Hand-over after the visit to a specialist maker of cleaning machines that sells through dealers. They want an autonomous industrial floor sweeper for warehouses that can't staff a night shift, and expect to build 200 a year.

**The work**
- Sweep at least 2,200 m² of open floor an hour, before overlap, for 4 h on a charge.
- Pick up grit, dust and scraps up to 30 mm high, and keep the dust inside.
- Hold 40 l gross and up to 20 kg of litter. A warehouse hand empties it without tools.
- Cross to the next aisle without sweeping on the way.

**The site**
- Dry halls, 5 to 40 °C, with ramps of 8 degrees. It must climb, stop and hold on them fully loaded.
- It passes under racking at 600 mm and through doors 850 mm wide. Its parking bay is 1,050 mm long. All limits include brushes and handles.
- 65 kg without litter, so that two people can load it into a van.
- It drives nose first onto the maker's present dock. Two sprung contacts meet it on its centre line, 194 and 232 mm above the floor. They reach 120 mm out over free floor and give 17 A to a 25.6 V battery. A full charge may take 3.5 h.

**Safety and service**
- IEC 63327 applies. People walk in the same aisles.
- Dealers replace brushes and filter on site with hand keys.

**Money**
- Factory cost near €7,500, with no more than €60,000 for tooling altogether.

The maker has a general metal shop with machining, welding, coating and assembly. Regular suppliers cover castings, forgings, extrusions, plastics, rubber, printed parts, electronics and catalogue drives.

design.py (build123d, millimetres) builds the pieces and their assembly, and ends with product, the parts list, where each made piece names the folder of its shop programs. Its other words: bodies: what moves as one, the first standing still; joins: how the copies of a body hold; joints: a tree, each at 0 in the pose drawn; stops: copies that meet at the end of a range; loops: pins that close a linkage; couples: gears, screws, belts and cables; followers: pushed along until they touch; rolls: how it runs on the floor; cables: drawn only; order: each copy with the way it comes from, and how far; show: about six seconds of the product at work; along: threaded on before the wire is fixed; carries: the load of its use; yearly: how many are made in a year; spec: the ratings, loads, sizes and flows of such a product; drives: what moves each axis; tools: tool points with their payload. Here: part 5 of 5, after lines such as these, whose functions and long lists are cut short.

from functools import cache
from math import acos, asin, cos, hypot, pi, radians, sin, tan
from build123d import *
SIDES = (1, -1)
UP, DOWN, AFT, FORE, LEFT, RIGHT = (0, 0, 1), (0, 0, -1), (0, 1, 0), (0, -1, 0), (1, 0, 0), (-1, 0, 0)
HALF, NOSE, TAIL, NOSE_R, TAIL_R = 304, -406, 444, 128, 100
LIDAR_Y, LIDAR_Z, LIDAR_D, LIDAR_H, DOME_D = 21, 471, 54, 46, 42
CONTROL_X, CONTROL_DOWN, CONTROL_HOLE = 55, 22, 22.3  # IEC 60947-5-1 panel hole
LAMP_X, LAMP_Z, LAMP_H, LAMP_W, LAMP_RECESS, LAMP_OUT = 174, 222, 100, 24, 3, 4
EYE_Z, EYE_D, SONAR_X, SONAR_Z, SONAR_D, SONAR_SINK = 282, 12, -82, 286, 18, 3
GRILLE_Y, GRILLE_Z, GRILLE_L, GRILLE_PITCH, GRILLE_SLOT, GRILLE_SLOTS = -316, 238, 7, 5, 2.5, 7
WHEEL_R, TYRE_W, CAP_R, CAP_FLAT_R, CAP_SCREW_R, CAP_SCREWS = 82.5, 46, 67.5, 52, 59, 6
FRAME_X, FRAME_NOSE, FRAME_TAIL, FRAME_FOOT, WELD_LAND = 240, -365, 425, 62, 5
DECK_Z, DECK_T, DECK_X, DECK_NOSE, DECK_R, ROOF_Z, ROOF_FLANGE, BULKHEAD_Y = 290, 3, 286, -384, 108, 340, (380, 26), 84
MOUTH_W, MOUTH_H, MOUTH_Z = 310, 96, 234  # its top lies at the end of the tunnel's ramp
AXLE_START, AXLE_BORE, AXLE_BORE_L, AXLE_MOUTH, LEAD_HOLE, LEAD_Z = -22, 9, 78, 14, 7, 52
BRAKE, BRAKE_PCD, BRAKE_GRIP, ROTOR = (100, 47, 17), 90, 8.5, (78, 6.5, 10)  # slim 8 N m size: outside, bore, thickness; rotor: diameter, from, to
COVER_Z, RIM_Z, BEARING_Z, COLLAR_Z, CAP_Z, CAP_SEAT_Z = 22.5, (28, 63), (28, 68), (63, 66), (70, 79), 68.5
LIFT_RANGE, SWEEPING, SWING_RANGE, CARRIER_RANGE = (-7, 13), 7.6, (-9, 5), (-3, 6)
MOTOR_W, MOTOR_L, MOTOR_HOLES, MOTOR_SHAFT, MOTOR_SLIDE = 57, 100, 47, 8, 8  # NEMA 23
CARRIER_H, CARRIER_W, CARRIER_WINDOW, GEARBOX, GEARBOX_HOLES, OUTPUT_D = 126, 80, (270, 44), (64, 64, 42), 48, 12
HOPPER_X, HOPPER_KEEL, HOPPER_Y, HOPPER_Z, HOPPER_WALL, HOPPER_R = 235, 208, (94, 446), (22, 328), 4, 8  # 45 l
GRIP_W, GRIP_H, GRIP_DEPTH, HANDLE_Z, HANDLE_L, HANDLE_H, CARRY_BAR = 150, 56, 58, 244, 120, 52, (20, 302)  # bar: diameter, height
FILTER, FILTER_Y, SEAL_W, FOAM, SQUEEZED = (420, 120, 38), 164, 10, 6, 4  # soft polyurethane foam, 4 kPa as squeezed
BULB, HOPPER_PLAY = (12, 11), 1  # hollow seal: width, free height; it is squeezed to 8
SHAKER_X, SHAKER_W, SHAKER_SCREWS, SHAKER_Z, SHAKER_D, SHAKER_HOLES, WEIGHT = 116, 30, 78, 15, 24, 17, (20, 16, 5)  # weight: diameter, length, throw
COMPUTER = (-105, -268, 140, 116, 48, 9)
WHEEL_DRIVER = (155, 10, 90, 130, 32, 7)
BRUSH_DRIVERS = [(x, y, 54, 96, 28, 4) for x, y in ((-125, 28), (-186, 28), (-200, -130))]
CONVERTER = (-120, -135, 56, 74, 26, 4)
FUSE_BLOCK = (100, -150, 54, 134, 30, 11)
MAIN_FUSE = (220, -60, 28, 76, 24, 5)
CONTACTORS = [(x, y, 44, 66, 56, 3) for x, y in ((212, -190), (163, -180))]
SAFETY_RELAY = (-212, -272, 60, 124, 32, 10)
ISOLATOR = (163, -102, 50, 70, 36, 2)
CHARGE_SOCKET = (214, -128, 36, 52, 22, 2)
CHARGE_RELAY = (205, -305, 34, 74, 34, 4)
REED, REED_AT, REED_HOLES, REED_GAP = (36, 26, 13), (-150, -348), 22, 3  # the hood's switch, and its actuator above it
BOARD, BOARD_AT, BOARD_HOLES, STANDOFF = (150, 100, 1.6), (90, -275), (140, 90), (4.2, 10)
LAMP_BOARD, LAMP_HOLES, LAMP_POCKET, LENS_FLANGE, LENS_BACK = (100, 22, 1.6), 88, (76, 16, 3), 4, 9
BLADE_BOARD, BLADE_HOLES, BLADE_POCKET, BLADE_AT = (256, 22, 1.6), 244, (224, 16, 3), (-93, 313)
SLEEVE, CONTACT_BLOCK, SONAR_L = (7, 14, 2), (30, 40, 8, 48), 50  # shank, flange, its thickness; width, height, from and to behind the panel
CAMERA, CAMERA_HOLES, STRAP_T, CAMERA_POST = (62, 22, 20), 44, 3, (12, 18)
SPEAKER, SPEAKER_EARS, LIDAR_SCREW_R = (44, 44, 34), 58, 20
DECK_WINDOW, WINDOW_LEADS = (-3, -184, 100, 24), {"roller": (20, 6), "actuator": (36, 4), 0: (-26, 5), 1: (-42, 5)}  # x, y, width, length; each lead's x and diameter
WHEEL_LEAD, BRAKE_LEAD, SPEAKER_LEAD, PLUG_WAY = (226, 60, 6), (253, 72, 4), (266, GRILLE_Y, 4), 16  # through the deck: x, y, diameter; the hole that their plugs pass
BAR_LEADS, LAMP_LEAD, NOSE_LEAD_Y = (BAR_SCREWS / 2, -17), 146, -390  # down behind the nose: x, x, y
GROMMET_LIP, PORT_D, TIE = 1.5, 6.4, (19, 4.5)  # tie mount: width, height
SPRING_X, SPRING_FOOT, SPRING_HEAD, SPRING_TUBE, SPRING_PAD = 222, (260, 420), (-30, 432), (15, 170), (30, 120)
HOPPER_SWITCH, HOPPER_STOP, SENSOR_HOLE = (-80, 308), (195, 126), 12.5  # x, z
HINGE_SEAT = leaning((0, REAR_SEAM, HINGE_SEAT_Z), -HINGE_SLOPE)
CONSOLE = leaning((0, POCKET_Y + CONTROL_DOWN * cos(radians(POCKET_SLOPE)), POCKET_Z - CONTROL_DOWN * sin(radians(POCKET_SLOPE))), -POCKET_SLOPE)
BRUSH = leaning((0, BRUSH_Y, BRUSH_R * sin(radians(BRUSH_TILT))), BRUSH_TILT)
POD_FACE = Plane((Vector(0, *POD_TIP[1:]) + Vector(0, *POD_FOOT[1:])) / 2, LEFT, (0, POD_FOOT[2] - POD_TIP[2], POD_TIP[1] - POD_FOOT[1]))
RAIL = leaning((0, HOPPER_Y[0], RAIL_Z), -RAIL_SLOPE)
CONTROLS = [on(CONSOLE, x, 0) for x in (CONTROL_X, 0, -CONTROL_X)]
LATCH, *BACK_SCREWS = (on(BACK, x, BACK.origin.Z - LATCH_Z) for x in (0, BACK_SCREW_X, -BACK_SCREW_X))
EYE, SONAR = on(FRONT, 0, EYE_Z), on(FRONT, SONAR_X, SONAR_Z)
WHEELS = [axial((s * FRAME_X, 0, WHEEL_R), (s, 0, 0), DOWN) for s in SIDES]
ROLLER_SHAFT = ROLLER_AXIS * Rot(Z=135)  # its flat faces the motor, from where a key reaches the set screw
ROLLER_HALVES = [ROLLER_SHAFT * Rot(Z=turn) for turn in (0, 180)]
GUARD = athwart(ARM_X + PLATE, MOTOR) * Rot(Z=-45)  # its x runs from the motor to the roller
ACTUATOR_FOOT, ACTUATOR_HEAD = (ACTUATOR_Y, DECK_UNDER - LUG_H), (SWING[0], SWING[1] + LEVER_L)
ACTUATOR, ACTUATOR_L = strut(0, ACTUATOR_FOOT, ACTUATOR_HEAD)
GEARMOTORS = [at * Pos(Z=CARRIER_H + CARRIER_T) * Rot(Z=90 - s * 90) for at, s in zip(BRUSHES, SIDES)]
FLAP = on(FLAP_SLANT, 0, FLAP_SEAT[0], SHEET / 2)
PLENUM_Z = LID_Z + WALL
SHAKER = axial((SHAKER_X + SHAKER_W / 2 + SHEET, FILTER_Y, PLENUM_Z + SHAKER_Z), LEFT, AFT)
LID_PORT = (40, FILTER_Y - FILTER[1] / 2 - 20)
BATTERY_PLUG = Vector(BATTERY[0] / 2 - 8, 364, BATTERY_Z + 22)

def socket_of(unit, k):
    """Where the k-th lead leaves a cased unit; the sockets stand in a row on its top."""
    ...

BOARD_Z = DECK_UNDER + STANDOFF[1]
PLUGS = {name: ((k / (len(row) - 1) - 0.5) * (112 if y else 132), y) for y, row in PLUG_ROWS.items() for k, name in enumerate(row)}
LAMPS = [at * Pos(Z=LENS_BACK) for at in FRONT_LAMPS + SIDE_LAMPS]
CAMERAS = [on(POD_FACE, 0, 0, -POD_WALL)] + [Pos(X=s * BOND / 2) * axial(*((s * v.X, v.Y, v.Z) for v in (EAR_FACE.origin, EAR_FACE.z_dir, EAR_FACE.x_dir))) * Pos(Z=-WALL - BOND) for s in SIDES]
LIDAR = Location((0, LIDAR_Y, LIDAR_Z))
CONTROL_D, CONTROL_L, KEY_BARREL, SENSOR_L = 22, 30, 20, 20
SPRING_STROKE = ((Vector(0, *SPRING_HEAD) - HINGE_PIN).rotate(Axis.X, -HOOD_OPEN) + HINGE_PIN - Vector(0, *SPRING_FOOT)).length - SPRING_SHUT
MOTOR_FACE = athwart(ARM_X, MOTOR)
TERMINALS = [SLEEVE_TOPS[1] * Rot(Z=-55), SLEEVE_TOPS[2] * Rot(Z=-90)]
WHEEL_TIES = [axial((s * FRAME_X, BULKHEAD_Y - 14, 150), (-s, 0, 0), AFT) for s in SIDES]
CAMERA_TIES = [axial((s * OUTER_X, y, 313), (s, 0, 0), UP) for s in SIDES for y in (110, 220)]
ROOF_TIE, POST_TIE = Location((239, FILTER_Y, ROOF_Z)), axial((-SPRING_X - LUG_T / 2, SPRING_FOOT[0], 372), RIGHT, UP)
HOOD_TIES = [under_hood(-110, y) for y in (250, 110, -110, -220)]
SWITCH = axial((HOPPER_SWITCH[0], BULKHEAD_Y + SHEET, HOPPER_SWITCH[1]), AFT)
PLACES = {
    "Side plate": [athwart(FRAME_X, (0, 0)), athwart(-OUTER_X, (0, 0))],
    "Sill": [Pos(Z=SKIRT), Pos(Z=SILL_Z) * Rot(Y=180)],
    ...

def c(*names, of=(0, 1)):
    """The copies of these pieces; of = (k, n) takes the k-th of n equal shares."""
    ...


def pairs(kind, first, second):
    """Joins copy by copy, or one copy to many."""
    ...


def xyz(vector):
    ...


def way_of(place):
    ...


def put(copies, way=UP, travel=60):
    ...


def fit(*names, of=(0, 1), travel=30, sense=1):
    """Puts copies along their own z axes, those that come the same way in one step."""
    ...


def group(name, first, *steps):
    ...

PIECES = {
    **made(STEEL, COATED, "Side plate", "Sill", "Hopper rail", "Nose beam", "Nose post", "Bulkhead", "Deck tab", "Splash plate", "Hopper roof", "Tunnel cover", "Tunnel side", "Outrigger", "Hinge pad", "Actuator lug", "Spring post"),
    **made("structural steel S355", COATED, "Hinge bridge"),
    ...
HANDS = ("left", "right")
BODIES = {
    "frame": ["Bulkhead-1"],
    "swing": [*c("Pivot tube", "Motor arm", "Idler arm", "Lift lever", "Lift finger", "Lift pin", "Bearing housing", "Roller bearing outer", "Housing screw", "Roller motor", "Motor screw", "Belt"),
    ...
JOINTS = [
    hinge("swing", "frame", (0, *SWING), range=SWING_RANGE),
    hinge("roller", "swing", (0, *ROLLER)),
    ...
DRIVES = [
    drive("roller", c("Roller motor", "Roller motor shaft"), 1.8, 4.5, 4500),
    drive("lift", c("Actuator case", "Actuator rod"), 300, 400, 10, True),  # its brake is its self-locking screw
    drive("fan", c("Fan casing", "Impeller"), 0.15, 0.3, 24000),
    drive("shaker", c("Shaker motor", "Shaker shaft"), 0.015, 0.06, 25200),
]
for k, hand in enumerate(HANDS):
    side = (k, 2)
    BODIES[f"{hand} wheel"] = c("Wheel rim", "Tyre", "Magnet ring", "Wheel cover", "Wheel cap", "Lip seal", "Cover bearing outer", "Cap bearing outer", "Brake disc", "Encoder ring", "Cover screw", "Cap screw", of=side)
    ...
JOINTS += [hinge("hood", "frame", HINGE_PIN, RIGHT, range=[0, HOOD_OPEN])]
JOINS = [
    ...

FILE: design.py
    *pairs("weld", "Carrier arm", "Carrier plate"), *pairs("weld", "Carrier arm", "Carrier boss"),
    # Press fits
    *(join for other in ("Stator", "Cover bearing inner", "Cap bearing inner") for join in pairs("press", "Wheel axle", other)),
    *(join for other in ("Cover bearing outer", "Lip seal") for join in pairs("press", "Wheel cover", other)), *pairs("press", "Wheel cap", "Cap bearing outer"),
    *pairs("press", "Lift finger", "Lift pin"), *pairs("press", c("Pivot tube") * 2 + c("Carrier boss"), "Pivot race"), *pairs("press", "Brush hub", "Hub pin"),
    *pairs("press", "Bearing housing", "Roller bearing outer"), *pairs("press", "Roller shaft", "Roller bearing inner"),
    *pairs("press", "Front deck", c("Standoff", "Deck nut")), *pairs("press", "Hopper roof", "Catch nut"), *pairs("press", "Throw plate", c("Throw nut", "Flap nut")),  # they are clinched into the sheet
    *pairs("press", "Mounting block", "Block insert"), *pairs("press", "Rear corner", "Corner insert"), *pairs("press", "Camera post", "Post insert"), *pairs("press", "Reed post", "Reed insert"), *pairs("press", "Lidar cradle", "Cradle insert"),  # they are melted in
    *pairs("press", "Wheel axle", "Lead bush"),  # it snaps in
    *pairs("snap", "Plenum floor", "Port grommet"), *pairs("snap", "Guard lid", "Guard plug"),
    *pairs("clamp", "Wheel axle", "Axle clamp"), *pairs("clamp", c("Stop button", "Start button", "Key switch"), "Contact block"),
    # Epoxy adhesive in the hub motors
    *pairs("glue", "Wheel rim", "Tyre"), *pairs("glue", "Wheel rim", "Magnet ring"), *pairs("glue", "Stator", "Encoder head"), *pairs("glue", "Wheel cap", "Encoder ring"),
    # Self-adhesive seals, mat, feet and tie mounts
    *pairs("glue", "Bulkhead", c("Mouth seal", "Hopper stop")), *pairs("glue", "Hopper roof", ["Hopper seal-1", "Filter seal-1", "Battery mat-1"]),
    *pairs("glue", "Front deck", c("Nose seal", "Flank seal", "Window seal")), *pairs("glue", "Splash plate", "Splash seal"),
    *pairs("glue", "Plenum floor", ["Filter seal-2", "Fan seal-1"]), *pairs("glue", "Shaker bar", "Shaker foot"), *pairs("glue", "Nose post", "Nose buffer"),
    *pairs("glue", [*c("Side plate"), *sorted(c("Side plate") * 2), "Hopper roof-1", "Spring post-2", *c("Hood") * len(HOOD_TIES)], "Tie mount"),
    # Methacrylate adhesive
    *pairs("glue", "Nose shell", [*c("Mounting block")[:4], *c("Mounting block")[6:], *c("Front lens")]),
    *(join for others in (c("Mounting block")[4:6], c("Left lens", "Right lens"), c("Camera post")[2:]) for join in pairs("glue", c("Left panel", "Right panel"), others)),
    *pairs("glue", "Hood", c("Camera pod", "Lidar cradle", "Backing plate", "Left spring lug", "Right spring lug", "Hood strike", "Reed post")),
    *pairs("glue", "Camera pod", c("Camera post")[:2]), ["Hood strike-1", "Magnet-1", "glue"],
    # Elastic adhesive
    *pairs("glue", "Plenum floor", "Plenum lid"),
]


def wheel_steps(k):
    """Cover and cap go over their bearings warmed to 80 C. The axle finds its place in the side plate before the block's bolts are drawn tight."""
    side, out = (k, 2), Vector(SIDES[k], 0, 0)
    of = lambda *names: c(*names, of=side)
    return [
        put(of("Brake body", "Brake disc", "Brake lever"), out), *fit("Brake screw", of=side),
        group(f"cover {k + 1}", of("Wheel cover"), put(of("Lip seal"), out)), group(f"cap {k + 1}", of("Wheel cap"), put(of("Encoder ring"), -out)),
        group(f"wheel {k + 1}", of("Wheel axle"), put(of("Stator", "Magnet ring"), -out, 100), put(of("Lead bush"), UP, 10), put(of("Encoder head"), out),
              put(of("Cover bearing inner", "Cover bearing outer"), -out), put(of("Cap bearing inner", "Cap bearing outer"), out), put(of("Wheel rim"), out, 80), put(of("Tyre"), out),
              put([f"@cover {k + 1}"], -out), *fit("Cover screw", of=side), put([f"@cap {k + 1}"], out), *fit("Cap screw", of=side)),
        put([f"@wheel {k + 1}"], out, 100), put(of("Axle clamp"), DOWN), *fit("Clamp screw", of=side),
    ]


def camera_group(k):
    """Its posts are bonded to the shell with the camera between them, as their jig."""
    own, back = (k, 3), -way_of(CAMERAS[k])
    posts = [group(f"post {n + 1}", [f"Camera post-{n + 1}"], put([f"Post insert-{n + 1}"], back, 15)) for n in (2 * k, 2 * k + 1)]
    return group(f"camera {k + 1}", c("Camera strap", of=own), *posts, put([*c("Depth camera", of=own), *(f"@{post['group']}" for post in posts)], -back, 30), *fit("Camera screw", of=own))


def panel_steps(k):
    hand, out = HANDS[k].title(), Vector(SIDES[k], 0, 0)
    return [
        camera_group(k + 1),
        group(f"{hand} flank", c(f"{hand} panel"), put(c(f"{hand} lens"), -out), *fit("Blade board", of=(k, 2), sense=-1), *fit("Lamp screw", of=(k + 2, 4)), put([f"@camera {k + 2}"], -way_of(CAMERAS[k + 1])),
              put([f"Mounting block-{k + 5}"], -out), *fit("Block insert", of=(k + 4, 8))),
        put([f"@{hand} flank"], out), *fit("Panel screw", of=(k, 2)), *fit("Sill screw", of=(k, 2)),
    ]


def clevis_steps(*ks):
    return [step for k in ks for step in (*fit("Clevis pin", of=(k, 6), travel=24), put(c("Pin clip", of=(k, 6)), -Plane(PLACES["Pin clip"][k]).x_dir, 15))]


def ties(places):
    return [step for k, place in enumerate(PLACES["Tie mount"]) if place in places for step in fit("Tie mount", of=(k, len(PLACES["Tie mount"])), travel=15)]


ORDER = [
    {"put": ["Bulkhead-1"]}, put(c("Tunnel cover"), FORE),
    put(["Tunnel side-1"], LEFT), put(["Tunnel side-2"], RIGHT),
    put(["Side plate-1"], LEFT), put(["Side plate-2"], RIGHT), put(c("Sill"), DOWN), put(c("Hopper rail")),
    *fit("Weld nut"), put(c("Deck tab")), put(c("Splash plate")), group("roof", c("Hopper roof"), put(c("Catch nut"), -way_of(LATCH))), put(["@roof"]),
    *fit("Outrigger"), put(c("Actuator lug"), DOWN), put(c("Spring post")), put(c("Hinge bridge")), put(c("Hinge pad")), put(c("Nose beam"), FORE), put(c("Nose post"), FORE),
    *ties(WHEEL_TIES + [ROOF_TIE, POST_TIE]), put(c("Nose buffer"), FORE),
    *(put(c("Caster plate", "Caster fork", "Caster wheel", of=(k, 2)), DOWN) for k in (0, 1)), put(c("Caster nut")[1::2], FORE), put(c("Caster nut")[::2], AFT), *fit("Caster bolt"),
    group("roller motor", c("Roller motor", "Roller motor shaft"), put(c("Motor pulley"), LEFT), put(c("Motor pulley screw"), AFT, 15)),
    group("swing frame", c("Pivot tube"), put(c("Lift lever"), LEFT, 260), put(c("Motor arm"), LEFT, 80), put(c("Idler arm"), RIGHT, 80), put(c("Guard band"), LEFT), put(["Lift finger-1"], LEFT), put(["Lift finger-2"], RIGHT),
          *fit("Lift pin"), *(step for k in (0, 1) for step in fit("Pivot ball", "Pivot race", of=(k, 4))), put(c("Roller shaft"), LEFT, 420),
          *(step for k in (0, 1) for step in fit("Roller bearing inner", "Roller bearing outer", of=(k, 2), travel=60)), *fit("Bearing housing", travel=60), *fit("Housing screw"),
          put(["@roller motor"], RIGHT, 40), *fit("Motor screw"), put(c("Roller pulley"), LEFT), put(c("Roller pulley screw"), Plane(ROLLER_SHAFT).x_dir, 50),
          {"put": c("Belt"), "in_place": "wound"},  # it is slipped on over the rims
          *fit("Guard post"), put(c("Guard lid"), Plane(GUARD).x_dir, 100), put(c("Guard plug"), LEFT, 20), *fit("Guard screw"),
          *(put(c("Roller half", "Bristle row", of=(k, 2)), Plane(half).y_dir, 100) for k, half in enumerate(ROLLER_HALVES)), *fit("Core screw", travel=70)),
    group("brush carrier", c("Carrier plate"), put(c("Carrier arm")), *fit("Carrier boss"), *(step for k in (2, 3) for step in fit("Pivot ball", "Pivot race", of=(k, 4))),
          *(put(c("Gearmotor", "Gearmotor shaft", of=(k, 2)), BRUSH.z_dir) for k in (0, 1)), *fit("Gearmotor screw"), *fit("Brush hub", sense=-1), *fit("Hub pin", travel=40, sense=-1)),
    put(c("Actuator case", "Actuator rod"), DOWN, 280), *clevis_steps(0), put(["@brush carrier"], DOWN, 280), *fit("Pivot pin", of=(1, 2), travel=50), *fit("Pivot nut", of=(1, 2)),
    {"put": ["@swing frame"], "path": [[0, 0, -80], [0, -32, 0], [0, 0, -200]]}, *fit("Pivot pin", of=(0, 2), travel=50), *fit("Pivot nut", of=(0, 2)), *clevis_steps(1),
    *(step for k in (0, 1) for step in fit("Tip stud", "Tip roller", of=(k, 2))), *fit("Tip nut"),
    group("throw plate", c("Throw plate"), *fit("Throw nut", "Flap nut"), put(c("Litter flap"), way_of(FLAP), 15), *fit("Flap washer", travel=15), *fit("Flap screw", travel=15)),
    {"put": ["@throw plate"], "path": [[0, 3, 0], [0, 0, -150]]}, *fit("Throw screw", travel=15),
    put(c("Long skirt", "Side skirt"), DOWN, 120), put(c("Long strip", "Side strip"), DOWN, 120), *fit("Skirt screw", travel=15),
    put(c("Axle block"), DOWN, 120), *fit("Block bolt"), *wheel_steps(0), *wheel_steps(1),
    group("front deck", c("Front deck"), *fit("Deck nut"), put(c("Standoff"), DOWN)), {"put": ["@front deck"], "path": [[0, 0, 34], [0, -80, 0], [0, 0, 100]]}, *fit("Deck bolt"),
    put(c("Splash seal"), AFT, 20), put(c("Nose seal", "Window seal")), *({"put": [f"Flank seal-{k + 1}"], "path": [[0, 0, 30], [100 * s, 0, 0]]} for k, s in enumerate(SIDES)), *ties(CAMERA_TIES),
    put(c("Mouth seal", "Hopper stop", "Hopper switch"), AFT), *fit("Sensor nut", of=(1, 3)), put(c("Hopper seal"), DOWN), put(c("Battery mat", "Battery strap"), UP, 120), *fit("Strap screw", of=(1, 2)),
    {"put": c("Battery"), "path": [[0, -90, 0], [0, 0, 150]]}, put(["Front strap-1", "Filter seal-1"], UP, 120), *fit("Strap screw", of=(0, 2)),
    put(c("Computer", "Wheel driver", "Brush driver", "Converter", "Fuse block", "Main fuse", "Contactor", "Safety relay", "Isolator", "Charge socket", "Charge relay", "Hood switch", "Strike keeper", "Control board", "Exhaust duct", "Fan mount", "Spacer")), *fit("Unit screw", "Board screw"),
    put(c("Fan casing", "Impeller"), UP, 100), *fit("Fan screw"), put(c("Filter")),
    group("shaker", c("Shaker bar"), put(c("Shaker motor", "Shaker shaft"), RIGHT), *fit("Shaker motor screw"), put(c("Shaker weight"), LEFT), put(c("Weight screw"), DOWN), put(c("Shaker foot"), DOWN)),
    group("plenum", c("Plenum floor"), put(["@shaker"]), *fit("Shaker bar screw"), *fit("Shaker bar nut"), put(["Filter seal-2", "Fan seal-1", "Port grommet-1"], DOWN), put(c("Plenum lid"))), put(["@plenum"]), *fit("Thumb screw"),
    *fit("Speaker"), *fit("Speaker screw"),
    *(step for k in (0, 1) for step in (group(f"corner {k + 1}", [f"Rear corner-{k + 1}"], *fit("Corner insert", of=(k, 2)), *fit("Corner post", of=(k, 2))), put([f"@corner {k + 1}"], (SIDES[k], 0, 0), 80))), *fit("Corner screw"),
    group("nose", c("Nose shell"), put(c("Front lens"), AFT), *fit("Lamp board", sense=-1), *fit("Lamp screw", of=(0, 2)), *fit("Bar base"), *fit("Charging bar"), *fit("Bar stud"), *fit("Bar sleeve"), *fit("Bar washer", "Ring terminal"), *fit("Bar spring washer"), *fit("Bar nut"),
          put(c("Docking camera", "Sonar"), FORE), put(["Sensor nut-1", "Sonar nut-1"], AFT), put(c("Mounting block")[:4]), put(c("Block insert")[:4]), put(c("Mounting block")[6:], AFT), put(c("Block insert")[6:], AFT)),
    put(["@nose"], FORE, 200), put(c("Block screw")[:4]), put(c("Block screw")[4:], AFT, 30),
    camera_group(0), group("pod", c("Camera pod"), put(["@camera 1"], -POD_FACE.z_dir, 100)),
    group("cradle", c("Lidar cradle"), *fit("Cradle insert")),
    group("lidar", c("Lidar plate"), put(c("Lidar base", "Lidar dome")), *fit("Lidar screw", of=(0, 2)), put(["@cradle"], UP, 80), *fit("Lidar screw", of=(1, 2))), group("strike", c("Hood strike"), put(c("Magnet"), DOWN)),
    group("reed post", c("Reed post"), *fit("Reed insert"), put(c("Hood code magnet"), DOWN), *fit("Reed screw")),
    group("hood", c("Hood"), put(["@pod"], (0, -1, 0.5), 100), put(["@lidar", "@strike", "@reed post", *c("Left spring lug", "Right spring lug", "Backing plate")], DOWN, 200), *ties(HOOD_TIES), put(c("Stop button", "Start button", "Key switch"), CONSOLE.z_dir), *fit("Control nut", travel=30), *fit("Contact block", sense=-1),
          *(put(c("Spring rod", "Spring tube", of=(k, 2)), DOWN, 140) for k in (0, 1)), *clevis_steps(4, 5)),
    put(c("Rear deck"), AFT, 140), *fit("Deck screw"), put(["@hood"], UP, 220), *(put(c("Fixed leaf", "Hood leaf", of=(k, 2)), HINGE_SEAT.z_dir) for k in (0, 1)), *fit("Hinge screw"),
    # The gas springs hang loose until the hood is on its hinges. Their feet are pinned with the hood raised, where they have their free length; drawn shut
    *({"put": [f"Clevis pin-{k + 3}"], "path": [[24 * s, 0, 0], [0, 0, ROOF_Z + 12 - SPRING_FOOT[1]], [120 * s, 0, 0]]} for k, s in enumerate(SIDES)), *clevis_steps(2, 3)[1::2], *panel_steps(0), *panel_steps(1),
    group("hopper", c("Hopper"), put(c("Handle"), AFT), *fit("Handle washer", travel=360), *fit("Handle screw", travel=360),
          put(c("Hopper code magnet"), FORE), {"put": ["Sensor nut-3"], "path": [[0, 45, 0], [0, 0, 100]]},
          {"put": c("Carry bar"), "path": [[130, 0, 0], [0, 0, MOUTH_Z - CARRY_BAR[1]], [0, -380, 0]]}, *fit("Carry washer"), *fit("Carry screw")), put(["@hopper"], RAIL.y_dir, 380), put(c("Catch pivot", "Turn catch"), way_of(LATCH)),
    *({"put": c("Brush disc", "Brush cone", of=(k, 2)), "path": [xyz(BRUSH.z_dir * -8), xyz(BRUSH.y_dir * -300)]} for k in (0, 1)), *fit("Brush screw"),
]

FREE = None  # among a lead's corners: those that follow lie in its slack


def lead(d, colour, *way):
    """A cable by its corners, which it rounds; a body's name holds for the corners after it."""
    body, corners = "frame", []
    for item in way:
        if item is FREE or isinstance(item, str):
            body = item
        else:
            corners.append((body, Vector(item)))
    through = []
    for k, (body, point) in enumerate(corners):
        legs = [corners[j + 1][1] - corners[j][1] for j in (k - 1, k) if 0 <= j < len(corners) - 1]
        reach = 3.4 * d * tan(radians(legs[0].get_angle(legs[-1]) / 2))
        for leg, sense in zip(legs, (-1, 1)):
            at = point + leg.normalized() * sense * reach
            if body and not (through and (at - Vector(through[-1][1])).dot(leg) < 0.5 * leg.length and sense < 0):
                through.append([body, [round(v, 1) for v in at], [round(v, 3) for v in leg.normalized()]])
    return {"d": d, "finish": f"{colour} rubber", "through": through}


def up_from(point, z):
    return [point, (*tuple(point)[:2], z)]


def out_of(unit, k, z):
    return up_from(socket_of(unit, k), z)


def into(unit, k, z):
    return out_of(unit, k, z)[::-1]


def from_board(plug, z):
    return up_from(Vector(*PLUGS[plug], BOARD_Z + BOARD[2]) + Vector(BOARD_AT), z)


def at(place, x=0, y=0, z=0):
    return (place * Pos(x, y, z)).position


def level(z, *points):
    return [(*p, z) for p in points]


def past(tie, d, x=0, y=0):
    """Where a lead of diameter d is tied to a mount."""
    return at(tie, x, y, TIE[1] + d / 2 + 0.3)


def down_the_window(name, *heights):
    return [(WINDOW_LEADS[name][0], DECK_WINDOW[1], z) for z in heights]


ACROSS = [(104, -60), (60, -114), (-223, -114)]  # from the wheel driver to the right side, ahead of the fan


def wheel_leads(k, *over_the_deck):
    """One lead into the axle, where it parts into three phases and the sensors' cores."""
    hub, s, tied, (x, y, d) = WHEELS[k], SIDES[k], past(WHEEL_TIES[k], 6), WHEEL_LEAD
    inside, high = s * (FRAME_X + AXLE_START - 9), 352 + 32 * k
    core = lambda d, colour, y, up, out, *end: lead(d, colour, at(hub, -up, y, LEAD_Z - 10), at(hub, -up, y, LEAD_Z - up), at(hub, out, y, LEAD_Z - up), *(at(hub, out, y, z) for z in end))
    return [
        lead(d, "black", *out_of(WHEEL_DRIVER, 5 - 5 * k, high), *level(high, *over_the_deck, (s * x, y)), (s * x, y, 270), tied + (0, 0, 30), tied - (0, 0, 5), (inside, tied.Y, WHEEL_R + 25), (inside, tied.Y, WHEEL_R), (inside, -1.4, WHEEL_R),
             (s * FRAME_X, -1.4, WHEEL_R), at(hub, z=LEAD_Z - 10)),
        *(core(1.8, colour, y, 0, -34) for colour, y in (("yellow", -1.8), ("green", 0), ("blue", 1.8))),
        core(1.2, "grey", -0.9, 1.5, -24, COLLAR_Z[0] - 3),
    ]


def brake_lead(k, *over_the_deck):
    """From the safety relay's contacts down the outside of the side plate, to the brake and its microswitch."""
    (x, y, d), s, high = BRAKE_LEAD, SIDES[k], 391 - 15 * k
    return lead(d, "red", *out_of(SAFETY_RELAY, 7 - k, high), *level(high, *over_the_deck, (s * x, y)), (s * x, y, WHEEL_R), (s * x, BRAKE[0] / 2, WHEEL_R))


def gearmotor_lead(k):
    x, y = WINDOW_LEADS[k][0], DECK_WINDOW[1]
    end = lambda out: at(GEARMOTORS[k], -GEARBOX[0] / 2 - 90 - out, 10, GEARBOX[2] / 2 + 1)
    return lead(5, "black", *out_of(BRUSH_DRIVERS[k], 0, 346), *level(346, (-160 - 6 * k, -45), (-160 - 6 * k, y + 3 - 6 * k)), *down_the_window(k, 346, 205), (x, -215, 205), FREE, (x - 40, -270, 215), "carrier", end(30), end(0))


def over_the_hinge(k):
    """From the deck round the filter's spacers and past the right spring's post, and in a loop to the hood."""
    (x, _, z), y, across = past(POST_TIE, 4, 5 * k - 7.5), 322 - 5 * k, 7.5 - 5 * k
    loop = [(-196, y, 443), (-180 - 5 * k, y - 24, 443), FREE, (-180 - 5 * k, 190, 440), (-140, 190, 445), "hood", (-140, 290 + 5 * k, 453), (-110 + across, 290 + 5 * k, 457)]
    return [(x - 6, -100, z), (x - 6, 222, z), (x, 248, z), (x, y, z), (x, y, 428), *loop, past(HOOD_TIES[0], 4, across)]


def behind(place, depth, bend=16, x=0, y=0):
    """The last two corners of a lead that ends on a unit's back."""
    return [at(place, x, y, -depth - bend), at(place, x, y, -depth)]


def camera_lead(k, *over_the_deck):
    x = SIDES[k] * 256
    return lead(4, "blue", *out_of(COMPUTER, 8 - 8 * k, 362), *level(362, *over_the_deck), (x + 10 * SIDES[k], -120, 330), (x + 10 * SIDES[k], 70, 326), *(past(tie, 4) for tie in CAMERA_TIES[2 * k : 2 * k + 2]), (x, 288, 314), *behind(CAMERAS[k + 1], CAMERA[2], 34))


def battery_lead(d, colour, up, unit, k, *over_the_deck):
    x, y, z = past(ROOF_TIE, 7) + (0, 0, 8 + up)
    rise = [(x, y - 70, z), (x - 8, y - 130, 384 + up)]
    return lead(d, colour, BATTERY_PLUG + (0, 0, up), (x, BATTERY_PLUG.Y, BATTERY_PLUG.Z + up), (x, 300, z), *rise, *level(384 + up, *over_the_deck), *into(unit, k, 384 + up))


def bar_lead(colour, lug, x, unit, k, *over_the_deck):
    """From a charging bar up between the nose and its beam."""
    y = NOSE_LEAD_Y
    return lead(4.5, colour, *out_of(unit, k, 352), *level(352, *over_the_deck, (x, -350)), (x, y, 316), (x, y, max(at(lug, 18).Z, at(lug, 30).Z)), at(lug, 18, 0, 3))


def front_lamp_lead(k, plug, *along_the_nose):
    x = SIDES[k] * LAMP_LEAD
    return lead(4, "white", *from_board(plug, 312), *along_the_nose, (x, NOSE_LEAD_Y, 310), (x, NOSE_LEAD_Y, 234), (x + 4 * SIDES[k], -384, LAMP_Z), at(LAMPS[k], 0, 0, LAMP_BOARD[2] + 1.5))


ROLLER_DRIVER, SPEAKER_TOP = BRUSH_DRIVERS[2], GRILLE_Z + SPEAKER[0] / 2

# Supply rails. The leads of battery, isolator, main fuse, contactors, charging and the converter's inlet are single cores; the others hold their return
#   25.6 V, 40 A: battery (its BMS on CAN), isolator, which switches the whole robot off, main fuse; the negative goes to the fuse block's bus.
#   Charging, 17 A on a 25 A fuse: from the socket under the hood, or from the bars through the charge relay, which the control board shuts once the dock answers.
#     The dock also feeds the control board through a diode, so the relay shuts even when the BMS has cut a flat battery off.
#   25.6 V, 40 A, switched: two contactors in series, fuse block. It feeds the wheel driver (25 A), the three brush drivers (15 A for the roller, 5 A each), the fan (5 A) and the control board's power stage (3 A).
#   25.6 V, on a 10 A fuse: converter and control board. The board has its own 2 A fuse right behind its supply plug; it makes 5 V and 3.3 V, and feeds safety relay, lamps, coils and sonar.
#   12 V, 10 A: converter, computer, which sleeps while the robot stands idle. It feeds the lidar (Ethernet), the four cameras (USB, 5 V) and the two speakers.
# Drivers and inputs
#   Hub motors with their Hall sensors and encoders: wheel driver, by one lead through each axle. Brakes: its two brake outputs, each through a contact of the safety relay; it doesn't drive while a hand release is latched.
#     Motors or brakes slow each wheel with 8 N m at most, 194 N in all. That is 1.5 times the pull of the loaded robot on 8 degrees, and under what lifts the casters of the empty one.
#   Roller motor and gear motors: one brush driver each; the roller motor's current sets how far the lift lets the brushes down. All drivers and the BMS are on the control board's CAN.
#   Actuator: H-bridge on the control board. Shaker, lamps, contactors, charge relay: its low-side switches. Fan: its speed output. Key switch, start button, sonar: its inputs.
#   Stop button, hood switch and hopper switch: two channels each, to the safety relay. It feeds the coils of both contactors and watches their mirror contacts.
#     Its other contacts lie in both channels of the wheel driver's safe torque off and in the circuit of each brake's coil, so the brakes fall at each stop, whatever the rolling motors feed back.
#     Once it is reset, the control board switches 10 ohm onto the switched rail, and shuts the contactors when the rail has risen; after 0.5 s it switches the resistor off in any case.
CABLES = [
    battery_lead(7, "red", 8, ISOLATOR, 1),
    battery_lead(7, "black", -8, FUSE_BLOCK, 10, (206, 10)),
    battery_lead(3, "green", 0, WHEEL_DRIVER, 4),
    lead(7, "red", *out_of(ISOLATOR, 0, 368), *into(MAIN_FUSE, 3, 368)),
    lead(7, "red", *out_of(MAIN_FUSE, 0, 378), *into(CONTACTORS[0], 2, 378)),
    lead(7, "red", *out_of(CONTACTORS[0], 1, 378), *into(CONTACTORS[1], 2, 378)),
    lead(7, "red", *out_of(CONTACTORS[1], 1, 378), *into(FUSE_BLOCK, 2, 378)),
    lead(4.5, "red", *out_of(CHARGE_RELAY, 3, 356), *level(356, (246, -250), (246, -112)), *into(MAIN_FUSE, 2, 356)),
    bar_lead("red", TERMINALS[1], BAR_LEADS[0], CHARGE_RELAY, 0, (150, -325)),
    bar_lead("black", TERMINALS[0], BAR_LEADS[1], FUSE_BLOCK, 0, (BAR_LEADS[1], -300)),
    lead(4.5, "red", *out_of(CHARGE_SOCKET, 1, 340), *into(MAIN_FUSE, 4, 340)),

    lead(4.5, "black", *out_of(CHARGE_SOCKET, 0, 352), (140, -142, 352), *into(FUSE_BLOCK, 9, 352)),
    lead(3.5, "red", *out_of(MAIN_FUSE, 1, 398), *level(398, (120, -108), (-60, -125)), *into(CONVERTER, 3, 398)),
    lead(3.5, "black", *out_of(FUSE_BLOCK, 1, 356), (-85, -170, 356), *into(CONVERTER, 2, 356)),
    lead(5, "grey", *out_of(CONVERTER, 0, 368), *into(COMPUTER, 4, 368)),
    lead(4, "grey", *out_of(CONVERTER, 1, 338), (-90, -198, 338), *from_board("supply", 338)[::-1]),
    lead(4, "grey", *out_of(FUSE_BLOCK, 3, 342), *from_board("switched supply", 342)[::-1]),
    lead(7, "grey", *out_of(FUSE_BLOCK, 8, 362), *into(WHEEL_DRIVER, 1, 362)),
    *(lead(5, "grey", *out_of(FUSE_BLOCK, 7 - k, 382), (-100, -126 - 10 * k, 382), *into(driver, 1, 382)) for k, driver in enumerate(BRUSH_DRIVERS)),
    lead(4, "grey", *out_of(FUSE_BLOCK, 4, 342), *level(342, (130, -140), (92, -15)), (92, -15, 314), (30.4, -15, 314)),
    *wheel_leads(0),
    *wheel_leads(1, *ACROSS),
    # Safe torque off; and both brake outputs, on their way to the brakes
    *(lead(4, colour, *out_of(WHEEL_DRIVER, k, z), *level(z, ACROSS[1], (-170, -114)), *into(SAFETY_RELAY, n, z)) for colour, k, n, z in (("yellow", 3, 9, 396), ("red", 6, 8, 401))),
    brake_lead(0, (-176, -108), (60, -108), (104, -54)),
    brake_lead(1, (-BRAKE_LEAD[0], -150)),
    lead(6, "black", *out_of(ROLLER_DRIVER, 0, 354), (-160, DECK_WINDOW[1] - 10, 354), *down_the_window("roller", 354, 276), FREE, (34, -130, 245), "swing", at(MOTOR_FACE, z=-MOTOR_L - 10), at(MOTOR_FACE, z=-MOTOR_L)),
    gearmotor_lead(0),
    gearmotor_lead(1),
    lead(4, "black", *from_board("actuator", 320), *down_the_window("actuator", 320, 276), FREE, *down_the_window("actuator", 245), "actuator", at(ACTUATOR, 36, 0, 120)),
    # The shaker's lead has a plug beside the plenum, so that the filter can be changed; plugs aren't drawn
    lead(3, "black", *from_board("shaker", 330), (62, -205, 330), (62, -120, 330), (94, -70, 362), *level(362, (94, LID_PORT[1]), LID_PORT), *level(PLENUM_Z + 9, LID_PORT, (LID_PORT[0], FILTER_Y)), at(SHAKER, y=9 - SHAKER_Z, z=-32)),
    lead(3, "violet", *from_board("fan", 320), (133, -222, 320), *level(320, (133, -78), (98, -62), (98, 5)), (30.4, 5, 316)),
    lead(4, "black", *from_board("safety relay", 368), (0, -236, 372), *into(SAFETY_RELAY, 3, 368)),
    *(lead(3, "black", *out_of(SAFETY_RELAY, 4 + k, 376), (0, -222 + 8 * k, 386), *into(contactor, 0, 376)) for k, contactor in enumerate(CONTACTORS)),
    lead(3, "black", *from_board("charge relay", 342), *into(CHARGE_RELAY, 2, 342)),
    lead(3, "red", *from_board("dock", 348), *into(CHARGE_RELAY, 1, 348)),
    lead(3, "green", *from_board("computer", 356), *into(COMPUTER, 6, 356)),
    lead(3, "green", *from_board("drivers", 334), (-15, -204, 334), (-170, -200, 340), *into(ROLLER_DRIVER, 3, 340)),
    lead(3, "green", *out_of(ROLLER_DRIVER, 2, 338), *into(BRUSH_DRIVERS[1], 2, 338)),
    lead(3, "green", *out_of(BRUSH_DRIVERS[1], 3, 338), *into(BRUSH_DRIVERS[0], 3, 338)),
    lead(3, "green", *out_of(BRUSH_DRIVERS[0], 2, 380), *level(380, (-92, -108), (70, -106), (110, -40)), *into(WHEEL_DRIVER, 2, 380)),
    lead(4, "yellow", *out_of(SAFETY_RELAY, 0, 344), (SAFETY_RELAY[0], REED_AT[1], 344), *level(DECK_Z + 9, (SAFETY_RELAY[0], REED_AT[1]), (REED_AT[0] - REED[0] / 2, REED_AT[1]))),
    lead(4, "yellow", *out_of(SAFETY_RELAY, 2, 344), *level(344, (-240, -230), (-240, 50), (HOPPER_SWITCH[0], 52)), *behind(SWITCH, SENSOR_L, 14)),
    lead(3, "yellow", *from_board("sonar", 314), *level(314, (26, -368), (-50, -368), (SONAR_X, NOSE + SONAR_L + 12)), *behind(SONAR, SONAR_L, 12)),
    lead(3, "blue", *out_of(COMPUTER, 7, 358), (-60, -350, 358), (-45, -375.5, 322), (0, -375.5, 304), *behind(EYE, SENSOR_L, 10.5)),
    front_lamp_lead(0, "left lamp"),
    front_lamp_lead(1, "right lamp", (PLUGS["right lamp"][0] + BOARD_AT[0], -378, 312), (-116, -378, 310)),
    lead(4, "white", *from_board("left side lamp", 314), *level(314, (170, -232), (256, -232)), at(LAMPS[2], 0, 0, 32), at(LAMPS[2], 0, 0, BLADE_BOARD[2])),
    lead(4, "white", *from_board("right side lamp", 314), *level(314, (0, -202), (-256, -202)), at(LAMPS[3], 0, 0, 32), at(LAMPS[3], 0, 0, BLADE_BOARD[2])),
    lead(4, "grey", *out_of(COMPUTER, 5, 362), (-60, -322, 362), (-50, -370, 330), (226, -360, 322), *((*SPEAKER_LEAD[:2], z) for z in (318, SPEAKER_TOP))),
    lead(4, "grey", *out_of(COMPUTER, 1, 358), (-200, -308, 356), *((-SPEAKER_LEAD[0], GRILLE_Y, z) for z in (320, SPEAKER_TOP))),
    camera_lead(0, (256, -240)),
    camera_lead(1, (-256, -229)),
    lead(4, "blue", *out_of(COMPUTER, 3, 360), (-238, -200, 360), *over_the_hinge(0), past(HOOD_TIES[1], 4, 6), (-104, LIDAR_Y, 452), *behind(LIDAR, 0, 20)),
    lead(4, "blue", *out_of(COMPUTER, 2, 366), (-244, -210, 366), *over_the_hinge(1), *(past(tie, 4) for tie in HOOD_TIES[1:]), (-110, -270, 418), (-50, -374, 358), *behind(CAMERAS[0], CAMERA[2], 20)),
    lead(4, "yellow", *out_of(SAFETY_RELAY, 1, 356), (-244, -220, 374), *over_the_hinge(2), (-112, 108, 440), (CONTROL_X, 108, 440), *behind(CONTROLS[0], CONTACT_BLOCK[3], 12, 0, -10)),
    lead(4, "grey", *from_board("controls", 380), (0, -190, 390), (-240, -180, 382), *over_the_hinge(3), (-118, 116, 440), *behind(CONTROLS[2], CONTACT_BLOCK[3], 12, -7, -10)),
    lead(3, "grey", "hood", *behind(CONTROLS[2], CONTACT_BLOCK[3], 11, 7, -10)[::-1], *behind(CONTROLS[1], CONTACT_BLOCK[3], 11, 0, -10)),
]

product = {
    "name": "Autonomous industrial floor sweeper",
    "yearly": 200,
    "pieces": PIECES,
    "bodies": BODIES,
    "joins": JOINS,
    "joints": JOINTS,
    "drives": DRIVES,
    # The roller's weight keeps the front end of the lever's slot on the actuator's pin
    "loops": [{"between": ["lift", "swing"], "at": [0, *ACTUATOR_HEAD], "axis": LEFT}, *({"between": [f"{hand} spring", "hood"], "at": [s * SPRING_X, *SPRING_HEAD], "axis": LEFT} for hand, s in zip(HANDS, SIDES))],
    "couples": [{"follows": "roller rotor", "drive": "roller", "between": ["Motor pulley-1", "Roller pulley-1"], "belt": "Belt-1"}],
    "followers": [{"joint": "carrier", "between": ["Carrier arm-1", "Lift pin-1"], "toward": 1}],
    "stops": [{"joint": "hood", "at": 0, "between": ["Hood strike-1", "Strike keeper-1"]}, *({"joint": f"{hand} spring", "at": SPRING_STROKE, "between": c("Spring tube", "Spring rod", of=(k, 2))} for k, hand in enumerate(HANDS)),
              {"joint": "hopper", "at": -HOPPER_PLAY, "between": ["Hopper-1", "Hopper stop-1"]}],
    "rolls": {"along": FORE, "wheels": [[f"{hand} {joint}", f"{piece}-{k + 1}"] for joint, piece in (("wheel", "Tyre"), ("caster wheel", "Caster wheel")) for k, hand in enumerate(HANDS)]},
    "tools": [{"on": "Hopper-1", "at": [0, sum(HOPPER_Y) / 2, HOPPER_Z[0] + HOPPER_WALL], "payload_kg": 20}],  # litter
    "carries": [{"on": ["Hopper-1"], "newtons": 200}],
    "cables": CABLES,
    "order": ORDER,
    "show": [
        {"move": {"lift": LIFT_RANGE[0], "shaker": 1800}, "seconds": 1},
        {"move": {"lift": SWEEPING}, "light": True, "seconds": 1},
        {"move": {"roll": 700, "left brush": -720, "right brush": 720, "roller": -1800, "fan": 3600}, "seconds": 3, "steady": True},
        {"move": {"left spring": SPRING_STROKE, "lift": 0}, "seconds": 1.5},
        {"move": {"left spring": 0}, "seconds": 1},
    ],
    "spec": {"size": [None, None, 540], "grams": 65000, "volts": 25.6, "watts": 300, "run_hours": 4},
}
